Hand-over after our visit to a regional grid operator. They will tender for a folding carbon-fibre hexacopter frame, sold bare, to lift pull-lines and tools to pylons. Motors, packs and electronics, with their own sealing, are bought separately. With other utilities, expect 150 frames a year.

**Lift**
- Payload 40 kg, slung under the belly. Take-off mass 78 kg, including two 10 kg battery packs and six motor-and-propeller units of 1.8 kg. That leaves 7.2 kg for the frame.
- Each arm takes twice its hover thrust, and the payload 2 g in flight. A level landing at 3 g, fully loaded, must do no damage.

**Fits**
- Wheelbase 1950 mm, for 36-inch propellers.
- The motor units clamp on round arm ends of 40 mm, plain over the last 80 mm.
- Motor leads, a 28 mm bundle, run inside each arm and stay connected when it folds.
- Each pack covers 160 x 210 mm, is strapped down, and must not lift at 2 g.

**Ground and van**
- 400 mm clear height under the belly. It stands on a 15 degree slope and lands on grass or gravel.
- Folded and without motors, it fits a van bay of 1400 x 1250 mm, 850 mm high.

**Crew**
- One person in gloves folds and opens it: no tools, no loose parts, at most 40 N by hand.
- An arm that is let go must not slam, and a knock must not release it.
- The tender asks that a damaged outer arm can be changed at the depot without opening the hub.
- Flown in wet weather and stored damp.

**Price and making**
Middle of the market: price is scored, but a missed load rating rules us out. We are a light-metal machining shop. We can't saw, rout or drill carbon laminate, so we buy it only as catalogue stock that its supplier cuts to length and drills.

# The design

**What one arm has to carry**

Hover thrust is 78 × 9.81 / 6 = 128 N per arm, so the design load is 255 N upward at 975 mm from the centre. Neighbouring rotors stand 975 mm apart. A 36-inch propeller sweeps 914 mm, which leaves 61 mm between discs.

The motor clamps fix the arm at 40 mm outside. A carbon tube with a 1.5 mm wall has a section modulus of 1,683 mm³. At the mouth of its root socket, 250 mm out, it sees 255 × 725 / 1,683 = 110 MPa. The tube is good for about 600 MPa, which also covers the stress raised at a rivet hole.

Beyond the hinge the bending is smaller, so the outer tube has a 1 mm wall and 1,166 mm³. At the mouth of its socket, 540 mm out, it sees 255 × 435 / 1,166 = 95 MPa. Six of them weigh 0.29 kg less than with 1.5 mm. The inner stub keeps 1.5 mm for its split clamps: their bolts can press it with 1.7 kN a side, or 189 MPa over 6 mm, where a 1 mm wall would see 283.

**Which way six arms can fold**

Open, the frame measures 2000 mm across, so the arms must fold.
- **Sideways** can fit the van bay if each arm swings past the next joint. But the fold pin then stands upright beside the tube, and thrust pulls the end faces apart at the bottom, so the latch would have to carry flight load.
- **Upward** stands the tips more than 1,200 mm high, against 850 allowed. Thrust would also try to open the joint.
- **Downward**, like an umbrella, works if the joint is well placed. Too near the hub, the tip meets the skid. Too far out, the folded frame is too wide.

At 458 mm the tip hangs 112 mm above the floor, and the open hand levers reach about 553 mm from the centre.

**Getting the bending into a thin hub**

At the root the moment is 255 × 0.778 = 198 N m. A single 4 mm plate, 58 mm wide at the arm, would see about 1,300 MPa. Two 2 mm plates with 50 mm between them take the moment as a pull and a push of 198 / 0.052 = 3.8 kN. The space between them houses the electronics.

Four M3 screws per plate, at about 1.7 kN each, hold only some 1 kN by friction. Each root block therefore has two 5.94 mm spigots on each face, in 6 mm holes. They bear on the plate at 1,900 / (5.94 × 1.5) = 213 MPa, which 7075-T6 takes. Two split clamps further in hold the tube's inner end.

**A hinge that thrust keeps shut**

The fold pin lies 31 mm below the arm's axis, so thrust presses the end faces together above it. The moment is 255 × 0.517 = 132 N m. Borne at the top of the faces, 55 mm above the pin, that is 2.4 kN. The 6 mm stainless pin sees about 43 MPa in double shear. The latch carries none of the thrust.

Two flanged bronze bushes serve as bearings and as friction washers. A falling arm with its motor brings about 10.2 J. A fold that turns with 7 N m would absorb only 11 J over 90 degrees, so the hinge nut is set for 9 N m, which absorbs 14 J. The arm then stops part-way and is pressed down with 9 / 0.517 = 17 N.

This setting clamps the flanges with 4.1 kN and puts about 345 MPa on the 3.9 mm neck of the pin's thread. The pin is therefore turned from quenched and tempered bar, which yields at about 600.

**A latch for gloved hands**

A plug-in pin would be a loose part. It would also leave play, and 0.06 mm at the latch becomes 0.5 mm at the rotor. I choose a toggle whose pieces stay linked. A lever on the inner half drives a link that pushes the outer half home. Shut, the link's head pin lies 5.5 mm past centre, so the link presses the lever down onto a post.

In a 3 g landing, arm and motor pull on the joint with about 28 N m, or 460 N at the link. The adjuster is set for about 600 N. It has M5 threads of 0.8 and 0.5 mm pitch, so one turn changes the link by 0.3 mm. The setting is right when the lever opens with 25 N at its tip. A sprung catch under the tip hooks the post, and the finger that lifts the lever frees it.

**Standing on a slope with a load below**

Legs straight down from the hub would stand 270 mm apart. With the centre of mass at arm height, 685 mm, they tip at 11 degrees. Splayed by 20 degrees, the legs put the skids 732 mm apart, and the frame tips at 28.

In a 3 g landing each leg takes 574 N. The tray ties the legs together, and the foot stands 161 mm outside that tie. This gives 92 N m, or 101 MPa in bending, in the 30 x 27 mm carbon tube. Every cross bolt has a spacer inside the tube, so that it cannot crush it.

Foam sleeves of 48 mm stand 6 mm below the skid tees. At rest I estimate 2 mm of squash and 2.4 mm of skid bending.

**Packs above and below, payload on the rails**

One pack sits on an upper tray, 40 mm above the hub, where straps pass underneath. The other sits on the lower tray, with 184 mm clear between its cord fittings. Two square carbon rails carry that tray between the legs. At 3 g, payload and pack put 736 N on each rail. Even hung at mid-span, that is 76 N m and 198 MPa.

The 1.5 mm tray is the weaker piece. With 1.47 kN along its centre line it would see about 435 MPa, near yield. The payload therefore hangs from four milled hangers near the rails' ends. They stand astride the rails without squeezing them, and two screws through the tray hold each one, 4.6 mm beside the rail. If only two hangers pull at 2 g, each bears 392 N. That is 84 MPa above its eye, and about 160 in a 15 mm strip of the tray. In a 3 g landing it is 589 N, with 126 MPa and about 240, which both alloys take. Slings that run together must meet at least 400 mm below the hangers, or they pull too hard sideways. That is only 31 mm above the ground when the frame stands, so a load that lands under the belly needs slings that hang apart.

**Leads through the fold**

The hinge passage is 36 mm, and rivet ends narrow the way to about 33. Folding parts the two passage mouths by 45 mm, so the leads need at least that much slack in the hub.

**Making it without cutting carbon**

- **Arms, legs, skids and rails** are bought carbon tube, cut and drilled.
- **Hub plates and trays** are black anodised 7075-T6, routed or laser-cut. Carbon sheet would save about 0.8 kg, but we can neither cut it nor buy it in these shapes.
- **Hub walls** carry nothing, so they are light phenolic laminate.
- **Sockets, blocks, clamps and hangers** are milled 6061-T6. Hinge halves and levers, which work harder, are milled 7075-T6. Moulds or casting tools would not pay at 150 frames. Milling asks for open pockets and rounded inside corners.
- **Cord fittings** are laser-cut and bent from spring-hard stainless strip.
- **Bought parts** include class 10.9 screws, hardened latch pins with clips, polymer bushes and stainless rivets. Aluminium rivets would corrode in carbon.

**Building it, and changing an arm**

Each arm is built complete, with joint and root block. The hub goes together upside down on its upper plate. The clamp bolts stand up through it and guide the clamp halves and then the lower plate. Legs, lower tray and skids follow, and the links are set last.

To change an outer arm, the fitter disconnects the leads at the motor, opens the lever, and draws the link's foot pin and the hinge pin. The hub stays shut.

**Check against the brief**

- **Frame 7.2 kg: missed.** The pieces add up to about 7.9 kg, mostly because of the aluminium plates. Take-off is then 78.7 kg, or the payload 39.3. The inner stubs must go to a 1 mm wall as well, which saves about 0.2 kg and puts 255 × 725 / 1,166 = 159 MPa on the root. Openings in the hub plates and trays must give the other 0.6 kg; their strength, and the thinner stub's in its clamps, has to be worked out again.
- **Payload 40 kg, 2 g in flight:** to be tested. The rails and the four hangers hold by calculation; the slings are the user's.
- **Twice hover thrust:** the sections worked above hold; the whole arm is to be tested under a proof load.
- **3 g level landing:** the tubes and hangers hold by calculation; tray, clamps, sockets and hub are to be tested.
- **Wheelbase, 40 mm ends, 80 mm plain:** met; 460 mm is plain. Whether the 1 mm wall stands the grip of the motor clamps is to be tested.
- **28 mm leads:** they fit, with 33 mm clear; bending a full bundle through the fold is to be tested.
- **Packs:** both fit, 160 x 210 mm on a tray of 260 x 256 above and in 184 x 234 below. Holding them at 2 g is to be tested: a pack then lifts with 196 N, the three eyes on the lower tray's weaker side bear an estimated 160 N each, and the cords and straps are the user's.
- **400 mm clear:** met, 431 under the hangers, and about 427 once foam and skids give under full load.
- **15 degree slope:** met, 28.
- **Grass and gravel:** to be tested. A hard landing brings the tees to the ground.
- **Van bay:** met, 1260 x about 1110 x 755 mm.
- **No tools or loose parts:** met.
- **Gloves:** not shown. The catch's finger pad stands only about 11 mm above the tube. If a gloved fingertip can't get under it, the lever's tip must be raised.
- **40 N by hand:** 25 N opens a lever, and about 36 N at the motor lifts a hanging arm. Stiff leads or a tight nut add to that, so the lift is to be tested, as is closing the lever.
- **No slam, no release by a knock:** to be tested; the friction margin, 14 J against 10.2, depends on the nut's setting. Pin, bushes and fork are clamped with 4.1 kN, which is to be tested, also wet and worn.
- **Outer arm changed with the hub shut:** met, if the leads unplug at the motor.
- **Wet use:** anodising and stainless rivets help; corrosion where aluminium grips carbon is to be tested.
- **Price:** not costed; milling time and bought parts have to be priced for 150 frames a year before we bid.

Three weak spots remain. A nose-first landing at 2 g puts about 310 MPa in a skid and levers 2.6 kN onto a front leg if the foam takes it at mid-length; at the skid's very end it is about 440 MPa and 3.4 kN, which is unproven: the leg, its socket and their bolts have to be worked out for that load. The stop of a folded arm bears only about 100 N at the tip. We must ask the buyer what may lean on it in the van; for more than that, the tongue's heel has to grow. One turn too many on a link raises its peak from about 1.3 to 3 kN; the lever yields near 4.7, so the manual must call for the 25 N check after every setting.

**Open points**

The model that follows doesn't have these yet, and they hold up its release:
- thinner arm stubs
- lighter hub plates and trays

design.py (build123d, millimetres) builds the pieces and their assembly, and ends with product, the parts list, where each made piece names the folder of its shop programs. Its other words: bodies: what moves as one, the first standing still; joins: how the copies of a body hold; joints: a tree, each at 0 in the pose drawn; stops: copies that meet at the end of a range; loops: pins that close a linkage; springs: their two ends; order: each copy with the way it comes from, and how far; show: about six seconds of the product at work; carries: the load of its use; yearly: how many are made in a year; spec: the ratings, loads, sizes and flows of such a product; tools: tool points with their payload. Part 1 of 2:

FILE: design.py
"""Folding carbon hexacopter frame, 1950 mm wheelbase, with upper and lower battery trays and no motor mounts.

It is sold bare: motors, cables, boards and batteries are the buyer's, and each arm is folded and latched by hand.
"""

import math

from build123d import *


# ---------------------------------------------------------------- layout
ARMS = 6
ARM_HEIGHT = 685
TIP_R = 1000
ROTOR_R = 975  # half the wheelbase: where the buyer's motors stand
ARM_D = 40
ARM_WALL = 1.5
TUBE_WALL = 1  # beyond the hinge, where the bending is smaller
LEG_D = 30
LEG_WALL = 1.5
TUBE_PLAY = 0.15  # in a slit socket, before it is pinched; the tubes hold 0.1 either way
EDGE, SMALL_EDGE = 0.5, 0.3  # lead-in chamfers

M3, M4, M5 = 3, 4, 5
M3_CLEAR, M4_CLEAR = 3.4, 4.5
M3_PITCH, M5_PITCH, M5_FINE = 0.5, 0.8, 0.5
RIVET_D, RIVET_HOLE = 3.2, 3.4

# ---------------------------------------------------------------- hub
HUB_GAP = 50
PLATE_T = 2
HUB_FLAT = 191  # centre to edge
EAR_R, EAR_W = 217, 58
EAR_ROUND, EAR_BLEND = 3, 16
ROOT_SCREW_Y = 24.5
BLOCK_SCREW_R = (212, 182)
CLAMP_R = (170, 140)
SPIGOT_D, SPIGOT_H, SPIGOT_PLAY = 6, 1.8, 0.06  # on root blocks and leg sockets, in close holes of the plates: they locate and take the shear
BLOCK_SPIGOT_R = sum(BLOCK_SCREW_R) / 2
ACCESS_FLAT, ACCESS_ROUND = 80, 30  # opening under the upper tray
LEAD_SLOT, LEAD_SLOT_Y = (80, 36), 146  # battery leads through the lower plate
SPOKE_W, SPOKE_R, SPOKE_ROUND = 36, 110, 8  # the lower plate is cut away between the arms, out to this radius
TIE_SLOT, TIE_SLOT_Y = (18, 4), -147
SPARE_HOLES = [(-153, -46), (153, -46), (35, -174)]
AERIAL_HOLES, AERIAL_HOLE_D = [(0, -166), (-8, -174), (8, -174)], 2

WALL_T, WALL_L = 1.5, 146
WALL_R = 187
TAB_W, TAB_X, TAB_PLAY = 12, 45, 0.1
TAB_RELIEF = 2.4  # clears the cutter's corner beside each tab
WINDOW, WINDOW_X, WINDOW_ROUND = (15, 12), -38, 1.5

LEG_X, LEG_Y = 135, 81  # middle of each leg's four screws
LEG_SCREWS = 36
POST_D, POST_BORE = 6, 3.2  # the leg's bolts pass through the hub posts
POST_SEAT, POST_PLAY = 0.6, 0.1  # a recess in the upper plate locates each
POST_AF, POST_THREAD = 6, 10  # the tray posts
STUD_L, STUD_GRIP = 68, 6  # steel studs from the tray posts, and their length in the leg socket
TRAY_POST_L = 40
UPPER_TRAY, UPPER_TRAY_T, UPPER_TRAY_ROUND = (260, 256), 1.5, 22

# ---------------------------------------------------------------- arm root; x from the root block's outer face
ROOT_R = 216
ROOT_W = 57
BULKHEAD_T = 8
ROOT_L = ROOT_R - BLOCK_SCREW_R[1] + BULKHEAD_T / 2
WAIST_Y, WAIST_H, WAIST_ROUND = 23, 24, 5.5
CAGE_BAR = (8, 8)  # the four bars between the bulkheads
CAGE_ROUND = 6.5
ROOT_THREAD = 8
COLLAR_L = 34
COLLAR_LUG_X, COLLAR_LUG_ROUND = 13, 4.5
COLLAR_RIVET_X = 8
COLLAR_SCREWS_X = (18, 29)
CLAMP_T, CLAMP_SPLIT, CLAMP_SQUEEZE = 6, 0.6, 0.06  # the seat is so much under the tube
STUB_START_R = 132

# ---------------------------------------------------------------- folding joint; x from the seam, z from the arm's axis
SEAM_R = 466
SLEEVE_D = 44
PASSAGE_D = 36  # for the buyer's motor leads
INNER_L, OUTER_L = 88, 74
SHOULDER_INNER, SHOULDER_OUTER = 14, 8  # the tubes stop here
RIVETS_INNER_X, RIVETS_OUTER_X = (-71, -31), (16, 56)
KEEL_W, CREST_W = 22, 16  # the lugs below and above the sleeve
BLEND, SINK = 3, 0.02  # where a lug runs into the sleeve, and how far the blend dips under it
PINCH_L, PINCH_DROP, PINCH_SCREW_Z, PINCH_PITCH = 24, 29, -25, 12
PINCH_INNER_X, PINCH_OUTER_X = -76, 57
PAD_DROP, PAD_L = 22.5, 19  # flats beside the tongue and behind the collar's lug
SLIT_W, SLIT_L = 2, 42

FOLD = (-8, -31)
FOLD_ANGLE = 90
KNUCKLE_R = 8
TONGUE_W, TONGUE_GAP, TONGUE_ROUND = 11, 0.5, 5.5
TONGUE_BACK = 14
HINGE_PIN_D, HINGE_PIN_PLAY = 6, 0.06  # the bushes close by half of this as they are pressed in
HINGE_PIN_AF, HINGE_PIN_HEAD, HINGE_PIN_L = 10, 2.5, 30.5  # a fitted bolt with an M5 end
THREAD_NECK = (3.9, 1.5)  # relief of an M5 thread
HINGE_WASHER = (11, 5.3, 1.2, 1.4)  # DIN 6796 size 5: outside, bore, thickness, and height as fitted (1.55 free)
BUSH_D, BUSH_L, BUSH_FLANGE, BUSH_PRESS = 8, 5, (12, 1), 0.04
END_PLAY = 0.3
FORK_PLAY = 0.04  # the hinge nut draws the fork's cheeks in on the bushes' flanges
FORK_GAP = TONGUE_W + 2 * BUSH_FLANGE[1] + FORK_PLAY

LEVER_PIVOT, LEVER_PIN_D = (-14, 29), 5
LINK_FOOT, LINK_PIN_D = (12, 31), 4
LINK_HEAD = (57, 29)  # 5.5 below the line of the other two pins: the link pulls the lever shut on an arm of 3.1, against 0.7 of friction
LINK_L = math.dist(LINK_FOOT, LINK_HEAD)
LEVER_BUSH, EYE_BUSH = (7, 15), (5.5, 8)  # ISO 3547, outside and length
PIN_PLAY, PIN_FLOAT = 0.03, 0.1  # the latch's pins slide into reamed holes, up to their heads
PIN_HEAD, PIN_END = (1, 1), 0.8  # the head's rim and height; the end beyond the clip
PIN_CLIP, CATCH_CLIP, GROOVE_PLAY = (3.2, 7, 0.6), (2.3, 6, 0.6), 0.05  # DIN 6799: groove, outside, thickness
LUG_R, LUG_SLOPE = 5.5, 40
LUG_FACE_Z = 24  # the lugs' end faces bear up to here, and the link's slot has its floor here
KEEPER_X, KEEPER_TOP = (64.5, 69.5), 30  # the post that stops the lever and takes the catch
KEEPER_NOTCH_Z, KEEPER_NOTCH_DEPTH = (22.3, 25.4), 2

LEVER_TOP, LEVER_WEB = 40, 3
LEVER_NOSE_X, LEVER_HEAD_X, LEVER_NECK_X, LEVER_TIP_X = -23, 3, 10, 94
LEVER_HEAD_W, LEVER_W = 30, 20
LEVER_NOSE_ROUND, LEVER_ROUND, LEVER_BEVEL = 6, 4.5, 1.2
CHEEK_Z, SKIRT_Z = 23.5, 30  # lower edge of the side walls, at the pins and between them
CHEEK_HEAD_X, CHEEK_TAIL_X = (-9, 2), (51, 74)
SIDE_PLAY = 0.4
NARROW_X, SADDLE_X = 50, 61.5  # the channel narrows to the link and the catch; the face that lands on the post begins
CHANNEL_ROUND = 2.5
RECESS_X, RECESS_DEPTH = 79.5, 1.2  # the catch's pad is pressed up into the lever's tip

EYE_H, EYE_W, EYE_REACH, EYE_THREAD = 8, 8, 14, 8.6
FOOT_SLOT = EYE_W + END_PLAY
FOOT_FORK_W = FOOT_SLOT + 2 * 2  # with its pin's head and clip it lies inside the lever's channel
ADJUSTER_AF, ADJUSTER_HEX, ADJUSTER_GRIP = 7, (5.5, 12.5), 6  # hexagon from the foot eye's face; length in each eye

CATCH_PIVOT, CATCH_PIN_D = (68, 34), 3
CATCH_BOSS_R, CATCH_HEEL, CATCH_TURN = 2.8, 4.5, 11
CATCH_BITE, CATCH_PLAY, CATCH_LEAD = 1.2, 0.4, 35  # the barb's depth, its play, and its lead-in from the upright
CATCH_LEG, CATCH_ROUND = 2.5, (1.6, 3.2)  # its inside corners: in the hook and the spring's seat, and at the pad
TRIGGER_W, TRIGGER_T, TRIGGER_X, TRIGGER_LIP = 16, 1.6, 14.5, 3
SPRING_AT, SPRING_POCKET, SPRING_SEAT = (8, -4), 1.5, 1  # its seat, from the catch's pivot; depth in lever and catch
SPRING_D, SPRING_WIRE, SPRING_COILS, SPRING_FREE = 4.5, 0.6, 6, 11.5  # the pad moves at 3 N and is home at 5 N
WEB_Z = LEVER_TOP - LEVER_WEB
SPRING_L = WEB_Z + SPRING_POCKET - CATCH_PIVOT[1] - SPRING_AT[1]

# ---------------------------------------------------------------- landing gear and lower tray
SPLAY = 20
SKID_L = 1260
FOAM_D, FOAM_L, GLUE_GAP = 48, 310, 0.1
FOAM_WALL = (FOAM_D - LEG_D - GLUE_GAP) / 2
SOCKET_D, SOCKET_FLATS = 34, 33.2
SOCKET_SLIT = (1.5, 22)
SOCKET_FLAT_L = 20
SOCKET_BOLT = 13  # from the socket's mouth
SPACER_D, SPACER_BORE, SPACER_L, SPACER_HOLE = 5, 3.2, 29.3, 5.1  # across the tube at each cross bolt: the socket pinches by 0.3, then bears on this
SOCKET_L, SOCKET_FLOOR, SOCKET_FLANGE = 48, 9, 13  # along the leg, from the hub plate
FLANGE_X, FLANGE_W, FLANGE_ROUND = (-25, 22), 45, 4.5
FLANGE_SCALLOP_R, FLANGE_SCALLOP_AT = 14, 32
SOCKET_THREAD = 8
SOCKET_PASSAGE_D, SOCKET_SPIGOT = 24, 13
TEE_D, TEE_L, TEE_FLATS = 36, 46, 35.2
TEE_H, TEE_FLOOR, TEE_BLEND = 50, 17, 5

LOWER_TRAY, LOWER_TRAY_T, LOWER_TRAY_ROUND = (366, 234), 1.5, 28
LOWER_TRAY_DROP = 215  # its top, below the arms' axes
TRAY_SCREW_X = 169
TRAY_TIE_HOLE = (-125, -9)
RAIL, RAIL_WALL, RAIL_L = 16, 1.5, 360
RAIL_NUT_HOLE = 9  # lets a nut and its socket into the rail, so that no bolt squeezes the hollow
TANG, TANG_END_X = RAIL - 2 * RAIL_WALL - END_PLAY, 158
HANGER_X, HANGER_T, HANGER_GAP = 145, 8, 0.3  # the payload's hangers stand astride the rails and clear of them
HANGER_SIDE, HANGER_ROUND = [(17, 0), (17, -18), (7, -37)], 4  # half the outline, from the tray down
HANGER_EYE, HANGER_EYE_Z = 12, -27
HANGER_SCREW, HANGER_THREAD = 12.6, 8  # from the rail's axis
BAND_D, BAND_H, BAND_SPLIT = 36, 14, 1
BAND_SCREW_Y, BAND_EAR_Y, BAND_EAR_T, BAND_ROUND = 21.5, 25.5, (4, 7), 3.2  # ears of cap and clamp
BAND_RAISE = 6  # along the leg, above the rail's axis
CORD_T, CORD_BEND_R = 1.5, 6  # spring-hard strip: a tab bears 300 N upward, an eye 160 N
TAB_AT_X, TABS_Y = -115, [k * LEG_Y / 2 for k in range(-2, 3)]
CORD_TAB = dict(width=8, base=5, reach=5.5, outer=8, inner=4, angle=25)
EYE_AT_X, EYES_Y = 91, (-66, 12, 66)
CORD_EYE = dict(width=11, base=9, reach=13, outer=21, inner=12, angle=15)

SIN, COS, TAN = (f(math.radians(SPLAY)) for f in (math.sin, math.cos, math.tan))
HUB_TOP = ARM_HEIGHT + HUB_GAP / 2 + PLATE_T
HUB_BOTTOM = ARM_HEIGHT - HUB_GAP / 2 - PLATE_T
SKID_Z = FOAM_D / 2
LEG_SPAN = (HUB_BOTTOM - SKID_Z) / COS  # hub plate to skid axis
LEG_L = LEG_SPAN - SOCKET_FLOOR - TEE_FLOOR
TRAY_Z = ARM_HEIGHT - LOWER_TRAY_DROP - LOWER_TRAY_T
RAIL_Z = TRAY_Z - RAIL / 2
BAND_DOWN = (HUB_BOTTOM - RAIL_Z) / COS - BAND_RAISE  # along the leg
BAND_X, BAND_Z = LEG_X + BAND_DOWN * SIN, HUB_BOTTOM - BAND_DOWN * COS
STUB_L = SEAM_R - SHOULDER_INNER - STUB_START_R
TUBE_L = TIP_R - SEAM_R - SHOULDER_OUTER

SIDES = (1, -1)
ARM_ANGLES = [k * 360 / ARMS for k in range(ARMS)]
WALL_ANGLES = [a - 90 for a in ARM_ANGLES]  # the front wall first
POSTS = [(sx * (LEG_X + i * LEG_SCREWS / 2), sy * (LEG_Y + j * LEG_SCREWS / 2)) for i in (-1, 1) for sx in SIDES for sy in SIDES for j in SIDES]
INNER_POSTS, OUTER_POSTS = POSTS[:8], POSTS[8:]
SOCKET_SPIGOTS = [(-SOCKET_SPIGOT, s * SOCKET_SPIGOT) for s in SIDES]
TRAY_SCREWS = [(sx * TRAY_SCREW_X, sy * LEG_Y) for sx in SIDES for sy in SIDES]
HANGERS = [(sx * HANGER_X, sy * LEG_Y) for sx in SIDES for sy in SIDES]
HANGER_SCREWS = [(x, y + s * HANGER_SCREW) for x, y in HANGERS for s in SIDES]
CORD_SCREWS = [(TAB_AT_X, y) for y in TABS_Y] + [(EYE_AT_X, y) for y in EYES_Y]
RAIL_BOLTS = [(x, y) for x, y in CORD_SCREWS if abs(y) == LEG_Y]
TRAY_BOLTS = [p for p in CORD_SCREWS if p not in RAIL_BOLTS]

LOW = (Align.CENTER, Align.CENTER, Align.MIN)
HIGH = (Align.CENTER, Align.CENTER, Align.MAX)
OVER = Rot(180, 0, 0)


def turned(x, y, degrees):
    """The point x, y turned about the origin."""
    a = math.radians(degrees)
    return x * math.cos(a) - y * math.sin(a), x * math.sin(a) + y * math.cos(a)


def round_hub(points):
    """The same points at every arm."""
    return [turned(x, y, a) for a in ARM_ANGLES for x, y in points]


def tangent(centre, radius, point, side):
    """Where a line from the point touches the circle."""
    way = math.degrees(math.atan2(point[1] - centre[1], point[0] - centre[0]) + side * math.acos(radius / math.dist(centre, point)))
    dx, dy = turned(radius, 0, way)
    return centre[0] + dx, centre[1] + dy


def corners_at(sketch, *points):
    """The sketch's corners that lie nearest to the points."""
    return [sketch.vertices().sort_by_distance((*p, 0))[0] for p in points]


def rims(part, radius, axis, *places):
    """The circular edges of that radius which lie at the places along the axis."""
    along = "XYZ".index(axis)
    return [e for e in part.edges().filter_by(GeomType.CIRCLE) if abs(e.radius - radius) < 1e-3 and any(abs(tuple(e.arc_center)[along] - p) < 1e-3 for p in places)]


def arm_screws(radii):
    return [(r, s * ROOT_SCREW_Y) for r in radii for s in SIDES]


def pinch_screws(middle):
    return [middle + s * PINCH_PITCH / 2 for s in SIDES]


def spigot():
    """Stands on z = 0."""
    with BuildPart(mode=Mode.PRIVATE) as peg:
        Cylinder((SPIGOT_D - SPIGOT_PLAY) / 2, SPIGOT_H, align=LOW)
        chamfer(peg.edges().sort_by(Axis.Z)[-1], SMALL_EDGE)
    return peg.part


# ================================================================ plates
def hub_plate(inner_z):
    """What both hub plates share: the outline, the holes for screws and spigots, and the slots for the walls' tabs, led in from the inner face."""
    half = math.radians(180 / ARMS)
    ear_root = (HUB_FLAT - EAR_W / 2 * math.sin(half)) / math.cos(half)
    with BuildPart(mode=Mode.PRIVATE) as plate:
        with BuildSketch() as face:
            Polygon(*round_hub([(ear_root, -EAR_W / 2), (EAR_R, -EAR_W / 2), (EAR_R, EAR_W / 2), (ear_root, EAR_W / 2)]), align=None)
            fillet(corners_at(face, *round_hub([(ear_root, s * EAR_W / 2) for s in SIDES])), EAR_BLEND)
            fillet(corners_at(face, *round_hub([(EAR_R, s * EAR_W / 2) for s in SIDES])), EAR_ROUND)
            with PolarLocations(WALL_R, ARMS, WALL_ANGLES[0]), Locations((0, TAB_X), (0, -TAB_X)):
                SlotCenterToCenter(TAB_W + TAB_PLAY, WALL_T + TAB_PLAY, rotation=90, mode=Mode.SUBTRACT)
        extrude(amount=PLATE_T)
        chamfer(plate.faces().sort_by_distance((0, 0, inner_z))[0].inner_wires().edges(), SMALL_EDGE)
        with Locations(*round_hub(arm_screws(BLOCK_SCREW_R + CLAMP_R)), *POSTS):
            Hole(M3_CLEAR / 2)
        with Locations(*round_hub(arm_screws([BLOCK_SPIGOT_R]))):
            Hole(SPIGOT_D / 2)
    return plate.part


def make_upper_plate():
    blank = hub_plate(0)
    with BuildPart() as plate:
        add(blank)
        with BuildSketch() as openings:
            RegularPolygon(ACCESS_FLAT, ARMS, major_radius=False)
            fillet(openings.vertices(), ACCESS_ROUND)
            with Locations((0, TIE_SLOT_Y)):
                SlotOverall(*TIE_SLOT)
            with Locations(*round_hub([(r, 0) for r in CLAMP_R]), *SPARE_HOLES):
                Circle(M3_CLEAR / 2)
            with Locations(*AERIAL_HOLES):
                Circle(AERIAL_HOLE_D / 2)
        extrude(amount=PLATE_T, mode=Mode.SUBTRACT)
        with Locations(*POSTS):
            Cylinder((POST_D + POST_PLAY) / 2, POST_SEAT, align=LOW, mode=Mode.SUBTRACT)
    return plate.part


def make_lower_plate():
    blank, half = hub_plate(PLATE_T), math.radians(180 / ARMS)
    apex = SPOKE_W / 2 / math.sin(half)
    with BuildPart() as plate:
        add(blank)
        with BuildSketch() as openings:
            with PolarLocations(0, ARMS, WALL_ANGLES[0]):
                Polygon((apex, 0), *[(SPOKE_R, -s * (SPOKE_R - apex) * math.tan(half)) for s in SIDES], align=None)
            fillet(openings.vertices(), SPOKE_ROUND)
            with Locations((0, LEAD_SLOT_Y), (0, -LEAD_SLOT_Y)):
                SlotOverall(*LEAD_SLOT)
            with Locations(*[(sx * (LEG_X + x), sy * LEG_Y + y) for sx in SIDES for sy in SIDES for x, y in SOCKET_SPIGOTS]):
                Circle(SPIGOT_D / 2)
        extrude(amount=PLATE_T, mode=Mode.SUBTRACT)
    return plate.part


def make_side_wall():
    with BuildPart() as wall:
        with BuildSketch() as face:
            Rectangle(WALL_L, HUB_GAP)
            with GridLocations(2 * TAB_X, 0, 2, 1):
                Rectangle(TAB_W, HUB_GAP + 2 * PLATE_T)
            chamfer([v for v in face.vertices() if abs(v.Y) > (HUB_GAP + PLATE_T) / 2], EDGE)
            with GridLocations(2 * TAB_X, HUB_GAP, 2, 2), GridLocations(TAB_W + TAB_RELIEF, 0, 2, 1):
                Circle(TAB_RELIEF / 2, mode=Mode.SUBTRACT)
        extrude(amount=WALL_T)
    return wall.part


def make_front_wall():
    plain = make_side_wall()
    with BuildPart() as wall:
        add(plain)
        with BuildSketch(), Locations((WINDOW_X, 0)):
            RectangleRounded(*WINDOW, WINDOW_ROUND)
        extrude(amount=WALL_T, mode=Mode.SUBTRACT)
    return wall.part


def make_upper_tray():
    with BuildPart() as tray:
        with BuildSketch():
            RectangleRounded(*UPPER_TRAY, UPPER_TRAY_ROUND)
        extrude(amount=UPPER_TRAY_T)
        with Locations(*INNER_POSTS):
            Hole(M3_CLEAR / 2)
    return tray.part


def make_lower_tray():
    with BuildPart() as tray:
        with BuildSketch():
            RectangleRounded(*LOWER_TRAY, LOWER_TRAY_ROUND)
        extrude(amount=LOWER_TRAY_T)
        with Locations(*TRAY_SCREWS):
            Hole(M4_CLEAR / 2)
        with Locations(*CORD_SCREWS, *HANGER_SCREWS, TRAY_TIE_HOLE):
            Hole(M3_CLEAR / 2)
    return tray.part


# ================================================================ posts
def spacer(d, bore, length):
    """A plain sleeve round a bolt, from z = 0 up."""
    with BuildPart() as piece:
        Cylinder(d / 2, length, align=LOW)
        Hole(bore / 2)
    return piece.part


def make_hub_post():
    return spacer(POST_D, POST_BORE, HUB_GAP + POST_SEAT)


def make_bolt_spacer():
    return spacer(SPACER_D, SPACER_BORE, SPACER_L)


def make_tray_post():
    """Tapped M3 at both ends: for the tray's screw above, and below for the stud that holds the leg socket."""
    with BuildPart() as post:
        with BuildSketch():
            RegularPolygon(POST_AF / 2, 6, major_radius=False)
        extrude(amount=TRAY_POST_L)
        with Locations((0, 0, 0), (0, 0, TRAY_POST_L)):
            Hole(M3 / 2, POST_THREAD)
    return post.part


# ================================================================ tubes, along x from 0
def tube(d, wall, length, side_holes=(), top_holes=()):
    """Holes are (x, diameter): side holes pass both walls, top holes one."""
    with BuildPart() as piece:
        with BuildSketch(Plane.YZ):
            Circle(d / 2)
            Circle(d / 2 - wall, mode=Mode.SUBTRACT)
        extrude(amount=length)
        for x, hole in side_holes:
            with Locations(Plane.XZ * Pos(x, 0)):
                Cylinder(hole / 2, 2 * d, mode=Mode.SUBTRACT)
        for x, hole in top_holes:
            with Locations((x, 0)):
                Cylinder(hole / 2, d, align=LOW, mode=Mode.SUBTRACT)
    return piece.part


STUB_SIDE_HOLES = [(SEAM_R + x - STUB_START_R, RIVET_HOLE) for x in RIVETS_INNER_X]
STUB_TOP_HOLES = [(ROOT_R + COLLAR_RIVET_X - STUB_START_R, RIVET_HOLE)] + [(r - STUB_START_R, M3_CLEAR) for r in CLAMP_R]
TUBE_HOLES = [(x - SHOULDER_OUTER, RIVET_HOLE) for x in RIVETS_OUTER_X]
LEG_HOLES = [(SOCKET_L - SOCKET_BOLT - SOCKET_FLOOR, SPACER_HOLE), (LEG_L - (TEE_H - SOCKET_BOLT - TEE_FLOOR), SPACER_HOLE)]
SKID_HOLES = [(SKID_L / 2 + s * LEG_Y, SPACER_HOLE) for s in SIDES]
RAIL_HOLES = [(RAIL_L / 2 + s * TRAY_SCREW_X, M4_CLEAR) for s in SIDES] + [(RAIL_L / 2 + TAB_AT_X, M3_CLEAR)]


def make_arm_stub():
    return tube(ARM_D, ARM_WALL, STUB_L, STUB_SIDE_HOLES, STUB_TOP_HOLES)


def make_arm_tube():
    return tube(ARM_D, TUBE_WALL, TUBE_L, TUBE_HOLES)


def make_leg():
    return tube(LEG_D, LEG_WALL, LEG_L, LEG_HOLES)


def make_skid():
    return tube(LEG_D, LEG_WALL, SKID_L, SKID_HOLES)


def make_foam_sleeve():
    """Firm EPDM foam, 250 kPa at a quarter: at take-off mass it gives 2 and the skid 2.4, of the 6 under the tees."""
    return tube(FOAM_D, FOAM_WALL, FOAM_L)


def make_tray_rail():
    with BuildPart() as rail:
        with BuildSketch(Plane.YZ):
            RectangleRounded(RAIL, RAIL, RAIL_WALL)
            Rectangle(RAIL - 2 * RAIL_WALL, RAIL - 2 * RAIL_WALL, mode=Mode.SUBTRACT)
        extrude(amount=RAIL_L)
        for x, hole in RAIL_HOLES:
            with Locations((x, 0)):
                Hole(hole / 2)
        with Locations((RAIL_L / 2 + TAB_AT_X, 0)):
            Cylinder(RAIL_NUT_HOLE / 2, RAIL, align=HIGH, mode=Mode.SUBTRACT)
    return rail.part


# ================================================================ arm root
def pinch_cutter(slit_end, mouth, screws):
    """The slit under a socket, and its screws' holes: clear on the -y side, tapped M3 on the other."""
    with BuildPart(mode=Mode.PRIVATE) as cutter:
        with BuildSketch(), Locations(((slit_end + mouth) / 2, 0)):
            SlotCenterToCenter(abs(mouth - slit_end), SLIT_W)
        extrude(amount=-2 * PINCH_DROP)
        with Locations(*[Plane.XZ * Pos(x, PINCH_SCREW_Z) for x in screws]):
            Cylinder(M3_CLEAR / 2, KEEL_W / 2, align=LOW)
            Cylinder(M3 / 2, KEEL_W / 2, align=HIGH)
    return cutter.part


def make_root_block():
    """A cage between the hub plates, keyed into each by two spigots, with a pinch collar for the arm stub."""
    bore, window = (ARM_D + TUBE_PLAY) / 2, ROOT_L - 2 * BULKHEAD_T
    pinch, peg = pinch_cutter(BULKHEAD_T / 2, COLLAR_L, COLLAR_SCREWS_X), spigot()
    with BuildPart() as block:
        with BuildSketch(Plane.YZ):
            Rectangle(ROOT_W, HUB_GAP)
            with GridLocations(2 * WAIST_Y + WAIST_H, 0, 2, 1):
                RectangleRounded(WAIST_H, WAIST_H, WAIST_ROUND, mode=Mode.SUBTRACT)
        extrude(amount=-ROOT_L)
        with BuildSketch(Plane.XZ), Locations((-ROOT_L / 2, 0)):
            RectangleRounded(window, HUB_GAP - 2 * CAGE_BAR[1], CAGE_ROUND)
        extrude(amount=ROOT_W, both=True, mode=Mode.SUBTRACT)
        with BuildSketch(), Locations((-ROOT_L / 2, 0)):
            RectangleRounded(window, ROOT_W - 2 * CAGE_BAR[0], CAGE_ROUND)
        extrude(amount=HUB_GAP, both=True, mode=Mode.SUBTRACT)
        with BuildSketch(Plane.YZ) as collar:
            Circle(SLEEVE_D / 2)
            Rectangle(KEEL_W, PINCH_DROP, align=(Align.CENTER, Align.MAX))
            fillet(corners_at(collar, (KEEL_W / 2, -bore), (-KEEL_W / 2, -bore)), COLLAR_LUG_ROUND)
        extrude(amount=COLLAR_L)
        with Locations((COLLAR_LUG_X / 2, 0, -PAD_DROP)):
            Box(COLLAR_LUG_X, ROOT_W, PINCH_DROP, align=HIGH, mode=Mode.SUBTRACT)
        with Locations(Plane.YZ):
            Hole(bore)
        chamfer(rims(block, bore, "X", COLLAR_L), EDGE)
        add(pinch, mode=Mode.SUBTRACT)
        with Locations((COLLAR_RIVET_X, 0)):
            Cylinder(RIVET_HOLE / 2, HUB_GAP, align=LOW, mode=Mode.SUBTRACT)
        for s in SIDES:
            with Locations(*[(r - ROOT_R, y, s * HUB_GAP / 2) for r, y in arm_screws(BLOCK_SCREW_R)]):
                Hole(M3 / 2, ROOT_THREAD)
        with Locations(Pos(), OVER), Locations(*[(r - ROOT_R, y, HUB_GAP / 2) for r, y in arm_screws([BLOCK_SPIGOT_R])]):
            add(peg)
    return block.part


def make_root_clamp():
    """Half of a split clamp; the tapped hole in its crown takes the screw that pins the stub."""
    with BuildPart() as clamp:
        with BuildSketch(Plane.YZ) as half:
            with Locations((0, CLAMP_SPLIT / 2)):
                Rectangle(ROOT_W, (HUB_GAP - CLAMP_SPLIT) / 2, align=(Align.CENTER, Align.MIN))
            chamfer(half.vertices(), EDGE)
            Circle((ARM_D - CLAMP_SQUEEZE) / 2, mode=Mode.SUBTRACT)
        extrude(amount=CLAMP_T / 2, both=True)
        with GridLocations(0, 2 * ROOT_SCREW_Y, 1, 2):
            Hole(M3_CLEAR / 2)
        Hole(M3 / 2)
    return clamp.part


# ================================================================ folding joint
def relief(x0, x1, up, slope=90):
    """What is cut from the crest (up = 1) or the keel (up = -1) between two lugs, down to the round sleeve."""
    r, high = SLEEVE_D / 2 - SINK, SLEEVE_D / 2
    with BuildPart(mode=Mode.PRIVATE) as cutter:
        with BuildSketch() as groove:
            Polygon((x0, r), (x1, r), (x1 + high / math.tan(math.radians(slope)), r + high), (x0, r + high), align=None)
            fillet(groove.vertices().group_by(Axis.Y)[0], BLEND)
        revolve(axis=Axis.X, revolution_arc=180)
    return cutter.part if up > 0 else cutter.part.rotate(Axis.X, 180)


LUG_BACK = turned(LUG_R, 0, 90 + LUG_SLOPE)  # from the lever's pivot to where the lug's sloping back begins
LUG_FOOT_X = LEVER_PIVOT[0] + LUG_BACK[0] - (LEVER_PIVOT[1] + LUG_BACK[1] - SLEEVE_D / 2) / math.tan(math.radians(LUG_SLOPE))


def make_inner_half():
    """The fixed half: socket for the stub, fork below, lug for the lever above."""
    r, bore = SLEEVE_D / 2, (ARM_D + TUBE_PLAY) / 2
    (fx, fz), (ax, az) = FOLD, LEVER_PIVOT
    pinch_end = PINCH_INNER_X + PINCH_L / 2
    cuts = [relief(-INNER_L - 2 * BLEND, LUG_FOOT_X, 1, LUG_SLOPE), relief(pinch_end, fx - KNUCKLE_R, -1)]
    pinch = pinch_cutter(SLIT_L - INNER_L, -INNER_L, pinch_screws(PINCH_INNER_X))
    with BuildPart() as half:
        with BuildSketch(Plane.XZ):  # lug for the lever
            Polygon((-INNER_L, 0), (0, 0), (0, LUG_FACE_Z), tangent(LEVER_PIVOT, LUG_R, (0, LUG_FACE_Z), 1), LEVER_PIVOT,
                    (ax + LUG_BACK[0], az + LUG_BACK[1]), (-INNER_L, az + LUG_BACK[1]), align=None)
            with Locations(LEVER_PIVOT):
                Circle(LUG_R)
        extrude(amount=CREST_W / 2, both=True)
        with BuildSketch(Plane.XZ):  # pinch lug and fork
            Polygon((-INNER_L, 0), (-INNER_L, -PINCH_DROP), (fx - KNUCKLE_R, -PINCH_DROP), (fx - KNUCKLE_R, fz), (0, fz), (0, 0), align=None)
            with Locations(FOLD):
                Circle(KNUCKLE_R)
        extrude(amount=KEEL_W / 2, both=True)
        add(cuts, mode=Mode.SUBTRACT)
        with BuildSketch(Plane.YZ):
            Circle(r)
        extrude(amount=-INNER_L)
        with Locations(Plane.YZ):
            Hole(PASSAGE_D / 2)
        with Locations(Plane.YZ.offset(-SHOULDER_INNER)):
            Cylinder(bore, INNER_L, align=HIGH, mode=Mode.SUBTRACT)
        chamfer(rims(half, bore, "X", -INNER_L) + rims(half, PASSAGE_D / 2, "X", 0), EDGE)
        add(pinch, mode=Mode.SUBTRACT)
        with Locations((fx, 0, fz + KNUCKLE_R)):  # the slot's floor stops the folded arm
            Box(4 * KNUCKLE_R, FORK_GAP, 3 * KNUCKLE_R, align=HIGH, mode=Mode.SUBTRACT)
        for at, d in [(FOLD, HINGE_PIN_D), (LEVER_PIVOT, LEVER_BUSH[0]), *[((x, 0), RIVET_HOLE) for x in RIVETS_INNER_X]]:
            with Locations(Plane.XZ * Pos(*at)):
                Hole(d / 2)
        chamfer(rims(half, LEVER_BUSH[0] / 2, "Y", -CREST_W / 2) + rims(half, HINGE_PIN_D / 2, "Y", -KEEL_W / 2), SMALL_EDGE)
    return half.part


def tongue_face():
    """The tongue from the side: round above, with a square heel that ends the fold and a gusset behind."""
    r, (fx, fz) = PAD_DROP, FOLD
    heel, top, bottom = fx - KNUCKLE_R, fz + KNUCKLE_R - TONGUE_GAP, fz - KNUCKLE_R
    with BuildSketch(mode=Mode.PRIVATE) as face:
        Polygon((heel, top), (heel, bottom), (0, bottom), (TONGUE_BACK, -r), (TONGUE_BACK + 2 * TONGUE_ROUND, -r), (TONGUE_BACK + 2 * TONGUE_ROUND, 0), (0, 0), (0, top), align=None)
        fillet(corners_at(face, (heel, top)), KNUCKLE_R - TONGUE_GAP)
        fillet(corners_at(face, (0, bottom), (TONGUE_BACK, -r)), TONGUE_ROUND)
    return face.sketch


def make_outer_half():
    """The folding half: socket for the arm tube, tongue below, fork for the link and post for the catch above."""
    r, bore = SLEEVE_D / 2, (ARM_D + TUBE_PLAY) / 2
    cx, cz = LINK_FOOT
    pinch0, pinch1 = PINCH_OUTER_X - PINCH_L / 2, PINCH_OUTER_X + PINCH_L / 2
    past, tongue = OUTER_L + 2 * BLEND, tongue_face()
    cuts = [relief(cx + LUG_R, KEEPER_X[0], 1), relief(KEEPER_X[1], past, 1), relief(PAD_L, pinch0, -1), relief(pinch1, past, -1)]
    pinch = pinch_cutter(OUTER_L - SLIT_L, OUTER_L, pinch_screws(PINCH_OUTER_X))
    with BuildPart() as half:
        with BuildSketch(Plane.XZ):  # fork for the link, post for the catch
            Polygon((0, 0), (OUTER_L, 0), (OUTER_L, KEEPER_TOP), (cx + LUG_R, KEEPER_TOP), (cx + LUG_R, cz), LINK_FOOT,
                    tangent(LINK_FOOT, LUG_R, (0, LUG_FACE_Z), -1), (0, LUG_FACE_Z), align=None)
            with Locations(LINK_FOOT):
                Circle(LUG_R)
        extrude(amount=CREST_W / 2, both=True)
        with BuildSketch(Plane.XZ):  # pad above the tongue, pinch lug
            Polygon((0, 0), (0, -PAD_DROP), (OUTER_L / 2, -PAD_DROP), (OUTER_L / 2, -PINCH_DROP), (OUTER_L, -PINCH_DROP), (OUTER_L, 0), align=None)
        extrude(amount=KEEL_W / 2, both=True)
        with BuildSketch(Plane.XZ):
            add(tongue)
        extrude(amount=TONGUE_W / 2, both=True)
        add(cuts, mode=Mode.SUBTRACT)
        with BuildSketch(Plane.YZ):
            Circle(r)
        extrude(amount=OUTER_L)
        with Locations(Plane.YZ):
            Hole(PASSAGE_D / 2)
        with Locations(Plane.YZ.offset(SHOULDER_OUTER)):
            Cylinder(bore, OUTER_L, align=LOW, mode=Mode.SUBTRACT)
        chamfer(rims(half, bore, "X", OUTER_L) + rims(half, PASSAGE_D / 2, "X", 0), EDGE)
        add(pinch, mode=Mode.SUBTRACT)
        with Locations((cx, 0, LUG_FACE_Z)):
            Box(3 * cx, FOOT_SLOT, r, align=LOW, mode=Mode.SUBTRACT)
            with GridLocations(0, FOOT_FORK_W + CREST_W, 1, 2):
                Box(3 * cx, CREST_W, r, align=LOW, mode=Mode.SUBTRACT)
        with Locations((KEEPER_X[1] - KEEPER_NOTCH_DEPTH, 0, KEEPER_NOTCH_Z[0])):
            Box(r, r, KEEPER_NOTCH_Z[1] - KEEPER_NOTCH_Z[0], align=(Align.MIN, Align.CENTER, Align.MIN), mode=Mode.SUBTRACT)
        for at, d in [(FOLD, BUSH_D), (LINK_FOOT, LINK_PIN_D), *[((x, 0), RIVET_HOLE) for x in RIVETS_OUTER_X]]:
            with Locations(Plane.XZ * Pos(*at)):
                Hole(d / 2)
    return half.part


HINGE_PIN_GRIP = KEEL_W - END_PLAY  # the shank ends inside the far cheek, so that the nut bears on the fork


def make_hinge_pin():
    """Hexagon head above z = 0, ground shank, M5 end; of quenched and tempered bar, for the hinge nut's 4.1 kN."""
    r, (neck, gap) = (HINGE_PIN_D - HINGE_PIN_PLAY) / 2, THREAD_NECK
    with BuildPart() as pin:
        with BuildSketch():
            RegularPolygon(HINGE_PIN_AF / 2, 6, major_radius=False)
        extrude(amount=HINGE_PIN_HEAD)
        Cylinder(r, HINGE_PIN_GRIP, align=HIGH)
        Cylinder(neck / 2, HINGE_PIN_L, align=HIGH)
        with Locations((0, 0, -HINGE_PIN_L)):
            Cylinder(M5 / 2, HINGE_PIN_L - HINGE_PIN_GRIP - gap, align=LOW)
        chamfer(rims(pin, M5 / 2, "Z", -HINGE_PIN_L), EDGE)
        chamfer(rims(pin, r, "Z", -HINGE_PIN_GRIP), SMALL_EDGE)
    return pin.part


def make_hinge_bush():
    """The flange, above z = 0, is the hinge's friction washer; its chamfer leads the tongue into the fork."""
    r = (BUSH_D + BUSH_PRESS) / 2
    with BuildPart() as bush:
        Cylinder(BUSH_FLANGE[0] / 2, BUSH_FLANGE[1], align=LOW)
        Cylinder(r, BUSH_L, align=HIGH)
        chamfer(rims(bush, r, "Z", -BUSH_L) + rims(bush, BUSH_FLANGE[0] / 2, "Z", BUSH_FLANGE[1]), EDGE)
        Hole(HINGE_PIN_D / 2)
    return bush.part


LEVER_HOLES = [(LEVER_PIVOT, LEVER_PIN_D), (LINK_HEAD, LINK_PIN_D), (CATCH_PIVOT, CATCH_PIN_D)]
SPRING_X = CATCH_PIVOT[0] + SPRING_AT[0]
CHANNEL_W, NARROW_W = CREST_W + SIDE_PLAY, EYE_W + SIDE_PLAY
LEVER_MOUTHS = [(CHANNEL_W, LEVER_NOSE_X, CHEEK_HEAD_X[1]), (NARROW_W, NARROW_X - CHANNEL_ROUND, SADDLE_X + CHANNEL_ROUND)]  # where lug and link are led in: width, from, to


def make_lever():
    """A channel that carries the link's thrust back to its pivot: 140 MPa as it passes centre, and it yields at 4.7 kN."""
    head, neck = LEVER_HEAD_W / 2, LEVER_W / 2
    edge = [(LEVER_NOSE_X, head), (LEVER_HEAD_X, head), (LEVER_NECK_X, neck), (LEVER_TIP_X, neck)]
    ramp = SKIRT_Z - CHEEK_Z
    cheeks = [(LEVER_NOSE_X, CHEEK_Z), (CHEEK_HEAD_X[0], CHEEK_Z), (CHEEK_HEAD_X[1], SKIRT_Z), (CHEEK_TAIL_X[0] - ramp / 2, SKIRT_Z),
              (CHEEK_TAIL_X[0], CHEEK_Z), (CHEEK_TAIL_X[1], CHEEK_Z)]
    with BuildPart() as lever:
        with BuildSketch(Plane.XY.offset(CHEEK_Z)) as plan:
            Polygon(*[(x, -y) for x, y in edge], *edge[::-1], align=None)
            fillet(plan.vertices().group_by(Axis.X)[0], LEVER_NOSE_ROUND)
            fillet(corners_at(plan, *[(x, s * y) for x, y in edge[1:] for s in SIDES]), LEVER_ROUND)
        extrude(amount=LEVER_TOP - CHEEK_Z)
        chamfer(lever.edges().group_by(Axis.Z)[-1], LEVER_BEVEL)
        with BuildSketch(Plane.XZ) as side:
            Polygon(*cheeks, (CHEEK_TAIL_X[1], WEB_Z), (LEVER_TIP_X, WEB_Z), (LEVER_TIP_X, LEVER_TOP), (LEVER_NOSE_X, LEVER_TOP), align=None)
            fillet(corners_at(side, *cheeks), LEVER_ROUND)
        extrude(amount=LEVER_HEAD_W, both=True, mode=Mode.INTERSECT)
        for top, width, x, align in ((WEB_Z, CHANNEL_W, NARROW_X, Align.MAX),  # channel for lug and fork
                                     (WEB_Z, NARROW_W, 0, Align.MIN),  # for the link's head and the catch
                                     (KEEPER_TOP, CHANNEL_W, SADDLE_X, Align.MIN),  # this face lands on the post
                                     (WEB_Z + RECESS_DEPTH, TRIGGER_W + SIDE_PLAY, RECESS_X, Align.MIN)):
            with BuildSketch(Plane.XY.offset(top)), Locations((x, 0)):
                RectangleRounded(LEVER_TIP_X, width, CHANNEL_ROUND, align=(align, Align.CENTER))
            extrude(amount=-LEVER_W, mode=Mode.SUBTRACT)
        for width, start, end in LEVER_MOUTHS:
            with BuildSketch(Plane.YZ.offset(start)), Locations((0, CHEEK_Z)):
                Trapezoid(width + 2 * EDGE, 2 * EDGE, 45, align=(Align.CENTER, Align.MIN))
            extrude(amount=end - start, mode=Mode.SUBTRACT)
        with Locations((SPRING_X, 0, WEB_Z)):
            Cylinder((SPRING_D + EDGE) / 2, SPRING_POCKET, align=LOW, mode=Mode.SUBTRACT)
        for at, d in LEVER_HOLES:
            with Locations(Plane.XZ * Pos(*at)):
                Hole(d / 2)
    return lever.part


def link_eye():
    """The bush's seat lies along y at the origin; the adjuster screws in from +x."""
    with BuildPart() as eye:
        with BuildSketch(Plane.XZ):
            Circle(EYE_H / 2)
            Rectangle(EYE_REACH, EYE_H, align=(Align.MIN, Align.CENTER))
            Circle(EYE_BUSH[0] / 2, mode=Mode.SUBTRACT)
        extrude(amount=EYE_W / 2, both=True)
        chamfer(eye.faces().filter_by(Axis.Y).edges(), SMALL_EDGE)
        with Locations(Plane.YZ.offset(EYE_REACH)):
            Hole(M5 / 2, EYE_THREAD)
    return eye.part


def make_foot_eye():
    """Tapped M5 x 0.8."""
    return link_eye()


def make_head_eye():
    """Tapped M5 x 0.5."""
    return link_eye()


ADJUSTER_ENDS = (-ADJUSTER_GRIP, round(LINK_L) - 2 * EYE_REACH + ADJUSTER_GRIP)


def make_adjuster():
    """M5 x 0.8 below and M5 x 0.5 above: one turn changes the link by 0.3 mm."""
    (z0, z1), (h0, h1), (neck, gap) = ADJUSTER_ENDS, ADJUSTER_HEX, THREAD_NECK
    with BuildPart() as screw:
        with BuildSketch(Plane.XY.offset(h0)):
            RegularPolygon(ADJUSTER_AF / 2, 6, major_radius=False)
        extrude(amount=h1 - h0)
        for d, start, end in ((neck, z0, z1), (M5, z0, h0 - gap), (M5, h1 + gap, z1)):
            with Locations((0, 0, start)):
                Cylinder(d / 2, end - start, align=LOW)
        chamfer(rims(screw, M5 / 2, "Z", z0, z1), EDGE)
    return screw.part


def make_catch():
    """Lies on its side, pivot at the origin: heel to the left, hook below, spring seat and finger pad to the right."""
    (px, pz), (sx, sz), (hook_round, inside_round) = CATCH_PIVOT, SPRING_AT, CATCH_ROUND
    web, face, seat = WEB_Z - pz, KEEPER_X[1] - px, SPRING_D / 2 + EDGE
    tip, throat, barb, sole = face - CATCH_BITE, face + CATCH_PLAY + hook_round, KEEPER_NOTCH_Z[1] - CATCH_PLAY - pz, KEEPER_NOTCH_Z[0] + SMALL_EDGE - pz
    toe = tip + (barb - EDGE - sole) * math.tan(math.radians(CATCH_LEAD))
    top, end = web + RECESS_DEPTH, LEVER_TIP_X - px + EDGE
    under = top - TRIGGER_T
    pad = [turned(x, y, -CATCH_TURN) for x, y in (  # laid out as it lies when pressed
        (TRIGGER_X + TRIGGER_T, under), (end, under), (end + TRIGGER_LIP, under + TRIGGER_LIP), (end + TRIGGER_LIP - TRIGGER_T / 2, under + TRIGGER_LIP + TRIGGER_T / 2), (end, top), (TRIGGER_X, top))]
    with BuildPart() as catch:
        with BuildSketch() as side:
            Polygon((-CATCH_HEEL, web), (-CATCH_HEEL, 0), (-CATCH_BOSS_R / 2, -CATCH_BOSS_R), (throat, -CATCH_BOSS_R), (throat, barb), (tip, barb), (tip, barb - EDGE), (toe, sole),
                    (throat + CATCH_LEG / 2, sole), (sx + seat, sz - CATCH_LEG), *pad, (sx + seat, sz + SPRING_SEAT), (sx - seat, sz + SPRING_SEAT),
                    (CATCH_BOSS_R - EDGE, web - 2 * EDGE), (0, CATCH_BOSS_R), (-CATCH_HEEL / 2, web), align=None)
            fillet(corners_at(side, (throat, -CATCH_BOSS_R), (throat, barb), (sx + seat, sz + SPRING_SEAT), (sx - seat, sz + SPRING_SEAT)), hook_round)
            fillet(corners_at(side, pad[0], pad[4]), inside_round)
        extrude(amount=TRIGGER_W / 2, both=True)
        with Locations(*[(TRIGGER_X, 0, s * (EYE_W + TRIGGER_W) / 2) for s in SIDES]):
            Box(2 * TRIGGER_X, 2 * TRIGGER_X, TRIGGER_W, align=(Align.MAX, Align.CENTER, Align.CENTER), mode=Mode.SUBTRACT)
        with Locations(Plane.ZX * Pos(0, sx, sz)):
            Cylinder((SPRING_D + EDGE) / 2, LEVER_W, align=LOW, mode=Mode.SUBTRACT)
        Hole(CATCH_PIN_D / 2)
    return catch.part


def make_catch_spring():
    with BuildPart() as spring:
        Cylinder(SPRING_D / 2, SPRING_L, align=LOW)
        Hole(SPRING_D / 2 - SPRING_WIRE)
    return spring.part


# ================================================================ landing gear; z up the leg, x outward
MOUNT = Plane(origin=(0, 0, 0), x_dir=(COS, 0, -SIN), z_dir=(SIN, 0, COS))  # level, as seen from a leg
SOCKET_SCREWS = [(i * LEG_SCREWS / 2, j * LEG_SCREWS / 2) for i in SIDES for j in SIDES]


def socket_cutter(mouth, way):
    """Slit, bolt hole and the flats for head and nut, at a leg socket that opens along way * z."""
    with BuildPart(mode=Mode.PRIVATE) as cutter:
        with Locations((0, 0, mouth)):
            Box(SOCKET_SLIT[0], 2 * SOCKET_D, 2 * SOCKET_SLIT[1])
            with GridLocations(SOCKET_FLATS + 1, 0, 2, 1):
                Box(1, SOCKET_D, 2 * SOCKET_FLAT_L)
        with Locations(Plane.YZ * Pos(0, mouth - way * SOCKET_BOLT)):
            Cylinder(M3_CLEAR / 2, 2 * SOCKET_D)
    return cutter.part


def make_leg_socket():
    """Two spigots locate it in the lower plate; two bolts and two studs draw it up through the hub posts."""
    bore, slit, peg = (LEG_D + TUBE_PLAY) / 2, socket_cutter(-SOCKET_L, -1), spigot()
    with BuildPart() as socket:
        with BuildSketch(Plane.XY.offset(-SOCKET_FLANGE)):
            with Locations((FLANGE_X[0], 0)):
                RectangleRounded(FLANGE_X[1] - FLANGE_X[0], FLANGE_W, FLANGE_ROUND, align=(Align.MIN, Align.CENTER))
            with PolarLocations(FLANGE_SCALLOP_AT, 4):
                Circle(FLANGE_SCALLOP_R, mode=Mode.SUBTRACT)
        extrude(amount=2 * SOCKET_FLANGE)
        split(bisect_by=MOUNT, keep=Keep.BOTTOM)
        with Locations((0, 0, -SOCKET_FLANGE)):
            Cylinder(SOCKET_D / 2, SOCKET_L - SOCKET_FLANGE, align=HIGH)
        with Locations((0, 0, -SOCKET_FLOOR)):
            Cylinder(bore, SOCKET_L, align=HIGH, mode=Mode.SUBTRACT)
        Hole(SOCKET_PASSAGE_D / 2)
        chamfer(rims(socket, bore, "Z", -SOCKET_L), EDGE)
        add(slit, mode=Mode.SUBTRACT)
        for x, y in SOCKET_SCREWS:  # the outer two run through the thin side
            with Locations(MOUNT * Pos(x, y)):
                Hole(M3 / 2, SOCKET_THREAD if x < 0 else SOCKET_FLANGE)
        with Locations(*[MOUNT * Pos(x, y) for x, y in SOCKET_SPIGOTS]):
            add(peg)
    return socket.part


def make_skid_tee():
    """The skid runs along y."""
    bore, slit = (LEG_D + TUBE_PLAY) / 2, socket_cutter(TEE_H, 1)
    with BuildPart() as tee:
        Cylinder(TEE_D / 2, TEE_L, rotation=(90, 0, 0))
        Cylinder(SOCKET_D / 2, TEE_H, align=LOW)
        fillet([e for e in tee.edges() if e.geom_type not in (GeomType.LINE, GeomType.CIRCLE)], TEE_BLEND)
        with Locations(Plane.XZ):
            Hole(bore)
        with Locations((0, 0, TEE_FLOOR)):
            Cylinder(bore, TEE_H, align=LOW, mode=Mode.SUBTRACT)
        chamfer(rims(tee, bore, "Z", TEE_H) + rims(tee, bore, "Y", TEE_L / 2, -TEE_L / 2), EDGE)
        add(slit, mode=Mode.SUBTRACT)
        Box(SOCKET_SLIT[0], TEE_L, TEE_D, align=HIGH, mode=Mode.SUBTRACT)
        with GridLocations(TEE_FLATS + 1, 0, 2, 1):
            Box(1, TEE_L, TEE_D, mode=Mode.SUBTRACT)
        with Locations(Plane.YZ):
            Hole(M3_CLEAR / 2)
    return tee.part


def band_face(ear_t, tang=0):
    """Half a band round the leg, on the +x side, with two ears and perhaps a tang."""
    with BuildSketch(mode=Mode.PRIVATE) as face:
        Circle(BAND_D / 2)
        Rectangle(2 * ear_t + BAND_SPLIT, 2 * BAND_EAR_Y)
        if tang:
            Rectangle(tang, TANG, align=(Align.MIN, Align.CENTER))
        fillet([v for v in face.vertices() if v.X > 0 and abs(v.Y) > 1 and abs(math.hypot(v.X, v.Y) - BAND_D / 2) < 1e-3], BAND_ROUND)
        Circle(LEG_D / 2, mode=Mode.SUBTRACT)
        split(bisect_by=Plane.YZ.offset(BAND_SPLIT / 2))
    return face.sketch


def make_clamp_cap():
    face = band_face(BAND_EAR_T[0])
    with BuildPart() as cap:
        extrude(face, BAND_H / 2, both=True)
        with Locations(Plane.YZ.offset(BAND_SPLIT / 2 + BAND_EAR_T[0])), GridLocations(2 * BAND_SCREW_Y, 0, 2, 1):
            Hole(M3_CLEAR / 2)
            Cylinder(M3, BAND_D, align=LOW, mode=Mode.SUBTRACT)
    return cap.part


TANG_AT = MOUNT * Pos(TRAY_SCREW_X - BAND_X, 0, RAIL_Z - BAND_Z)  # the tray screw, on the rail's axis


def make_tray_clamp():
    """The inner half of the band; its level tang plugs into the rail."""
    face = band_face(BAND_EAR_T[1], (BAND_X - TANG_END_X) * COS)
    tang = []
    for s in SIDES:  # each face of the tang, from its free end to where it meets the band's
        level = RAIL_Z - BAND_Z + s * TANG / 2
        tang.append([turned(-BAND_X + TANG_END_X - RAIL, level, -SPLAY), ((level - s * BAND_H / 2 * COS) / SIN, s * BAND_H / 2), (0, s * BAND_H / 2)])
    with BuildPart() as clamp:
        with BuildSketch():
            add(face, rotation=180)
        extrude(amount=BAND_D, both=True)
        with BuildSketch(Plane.XZ):
            Polygon(*tang[1], *tang[0][::-1], align=None)
        extrude(amount=BAND_D, both=True, mode=Mode.INTERSECT)
        with Locations(Plane.YZ), GridLocations(2 * BAND_SCREW_Y, 0, 2, 1):
            Hole(M3 / 2)
        with Locations(TANG_AT):
            Hole(M4 / 2)
    return clamp.part

def make_hanger():
    """Stands astride a rail, from the tray at z = 0 down; the payload hangs in its eye."""
    outline = [(-y, z) for y, z in HANGER_SIDE] + HANGER_SIDE[::-1]
    with BuildPart() as hanger:
        with BuildSketch(Plane.YZ) as face:
            Polygon(*outline, align=None)
            fillet(corners_at(face, *outline[1:-1]), HANGER_ROUND)
            RectangleRounded(RAIL + 2 * HANGER_GAP, 2 * (RAIL + HANGER_GAP), RAIL_WALL, mode=Mode.SUBTRACT)
            with Locations((0, HANGER_EYE_Z)):
                Circle(HANGER_EYE / 2, mode=Mode.SUBTRACT)
        extrude(amount=HANGER_T / 2, both=True)
        chamfer(rims(hanger, HANGER_EYE / 2, "X", -HANGER_T / 2, HANGER_T / 2), EDGE)
        with GridLocations(0, 2 * HANGER_SCREW, 1, 2):
            Hole(M3 / 2, HANGER_THREAD)
    return hanger.part


def cord_fitting(width, base, reach, outer, inner, angle):
    """A tab screwed down at the origin, bent up toward +x into an eye for the battery's cord."""
    axis = Axis((base, 0, CORD_T + CORD_BEND_R), (0, -1, 0))
    eye_plane = Plane(Pos(axis.position) * Rot(0, -angle, 0) * Pos(0, 0, -CORD_T - CORD_BEND_R))
    with BuildPart() as fitting:
        with BuildSketch():
            Circle(width / 2)
            Rectangle(base, width, align=(Align.MIN, Align.CENTER))
            Circle(M3_CLEAR / 2, mode=Mode.SUBTRACT)
        extrude(amount=CORD_T)
        revolve(fitting.faces().sort_by(Axis.X)[-1], axis, angle)
        with BuildSketch(eye_plane):
            Rectangle(reach, width, align=(Align.MIN, Align.CENTER))
            with Locations((reach, 0)):
                Circle(outer / 2)
                Circle(inner / 2, mode=Mode.SUBTRACT)
        extrude(amount=CORD_T)
    return fitting.part


def make_cord_tab():
    return cord_fitting(**CORD_TAB)


def make_cord_eye():
    return cord_fitting(**CORD_EYE)


# ================================================================ standard parts
def make_cap_screw(length):
    """ISO 4762 M3."""
    with BuildPart() as screw:
        Cylinder(2.75, M3, align=LOW)
        chamfer(screw.edges().sort_by(Axis.Z)[-1], 0.3)
        Cylinder(M3 / 2, length, align=HIGH)
        with BuildSketch(Plane.XY.offset(M3)):
            RegularPolygon(1.25, 6, major_radius=False)
        extrude(amount=-1.6, mode=Mode.SUBTRACT)
    return screw.part


def make_button_screw(d, length):
    """ISO 7380."""
    r, high, key = 0.95 * d, 0.55 * d, {M3: 2, M4: 2.5}[d]
    with BuildPart() as screw:
        with BuildSketch(Plane.XZ):
            with BuildLine():
                Polyline((0.4 * d, high), (0, high), (0, -length), (d / 2, -length), (d / 2, 0), (r, 0), (r, 0.15 * high))
                RadiusArc((r, 0.15 * high), (0.4 * d, high), -1.1 * d)
            make_face()
        revolve()
        with BuildSketch(Plane.XY.offset(high)):
            RegularPolygon(key / 2, 6, major_radius=False)
        extrude(amount=-0.6 * high, mode=Mode.SUBTRACT)
    return screw.part


def make_nut(d, flats, high, collar=0):
    """ISO 4035, or ISO 10511 with its nylon collar."""
    with BuildPart() as nut:
        with BuildSketch():
            RegularPolygon(flats / 2, 6, major_radius=False)
        extrude(amount=high)
        Cylinder(0.47 * flats, high + collar, align=LOW)
        Hole(d / 2)
    return nut.part


def make_stud():
    """Threaded rod, from z = 0 down."""
    with BuildPart() as stud:
        Cylinder(M3 / 2, STUD_L, align=HIGH)
        chamfer(stud.edges().filter_by(GeomType.CIRCLE), SMALL_EDGE)
    return stud.part


def make_clevis_pin(d, grip, clip):
    """Head above z = 0; the groove beyond the grip takes a DIN 6799 clip."""
    r, (groove, _, thick) = (d - PIN_PLAY) / 2, clip
    length = grip + PIN_FLOAT + thick + GROOVE_PLAY + PIN_END
    with BuildPart() as pin:
        Cylinder(d / 2 + PIN_HEAD[0], PIN_HEAD[1], align=LOW)
        Cylinder(r, grip + PIN_FLOAT, align=HIGH)
        Cylinder(groove / 2, length, align=HIGH)
        with Locations((0, 0, -length)):
            Cylinder(r, PIN_END, align=LOW)
        chamfer(rims(pin, r, "Z", -length), SMALL_EDGE)
    return pin.part


def make_clip(groove, outside, thick):
    """DIN 6799, open toward +x."""
    with BuildPart() as clip:
        with BuildSketch():
            Circle(outside / 2)
            Circle(groove / 2, mode=Mode.SUBTRACT)
            Rectangle(outside, 0.82 * groove, align=(Align.MIN, Align.CENTER), mode=Mode.SUBTRACT)
        extrude(amount=thick)
    return clip.part


def make_plain_bush(bore, outside, length):
    """ISO 3547, about its middle."""
    with BuildPart() as bush:
        Cylinder(outside / 2, length)
        Hole(bore / 2)
        chamfer(bush.edges().filter_by(GeomType.CIRCLE), SMALL_EDGE / 2)
    return bush.part


def make_hinge_washer():
    """DIN 6796 conical spring washer, as fitted."""
    outside, bore, thick, high = HINGE_WASHER
    with BuildPart() as washer:
        with BuildSketch(Plane.XZ):
            Polygon((bore / 2, high - thick), (outside / 2, 0), (outside / 2, thick), (bore / 2, high), align=None)
        revolve()
    return washer.part


def make_rivet(wall):
    """ISO 15983 blind rivet, as set through a sleeve and its tube's wall."""
    r, grip = RIVET_D / 2, (SLEEVE_D - ARM_D) / 2 + wall + 0.1
    with BuildPart() as rivet:
        with BuildSketch(Plane.XZ):
            Polygon((r / 2, -grip - 2), (r, -grip - 2), (1.3 * r, -grip - 1), (1.3 * r, -grip), (r, -grip), (r, 0), (3, 0), (3, 0.2), (r, 0.8), (r / 2, 0.8), align=None)
        revolve()
    return rivet.part


# ================================================================ places
def across(at, y):
    """On a pin's axis through the joint at (x, z); z points to +y on that side and to -y on the other."""
    return Pos(at[0], y, at[1]) * Rot(-90 if y > 0 else 90, 0, 0)


ARM_AT = [Rot(0, 0, a) * Pos(0, 0, ARM_HEIGHT) for a in ARM_ANGLES]
ROOT_AT = [arm * Pos(ROOT_R, 0, 0) for arm in ARM_AT]
JOINT_AT = [arm * Pos(SEAM_R, 0, 0) for arm in ARM_AT]
LINK_DIP = math.degrees(math.atan2(LINK_FOOT[1] - LINK_HEAD[1], LINK_HEAD[0] - LINK_FOOT[0]))
LINK_AT = [joint * Pos(LINK_FOOT[0], 0, LINK_FOOT[1]) * Rot(0, LINK_DIP, 0) for joint in JOINT_AT]
WALL_AT = [Rot(0, 0, a + 90) * Pos(0, WALL_T / 2 - WALL_R, ARM_HEIGHT) * Rot(90, 0, 0) for a in WALL_ANGLES]
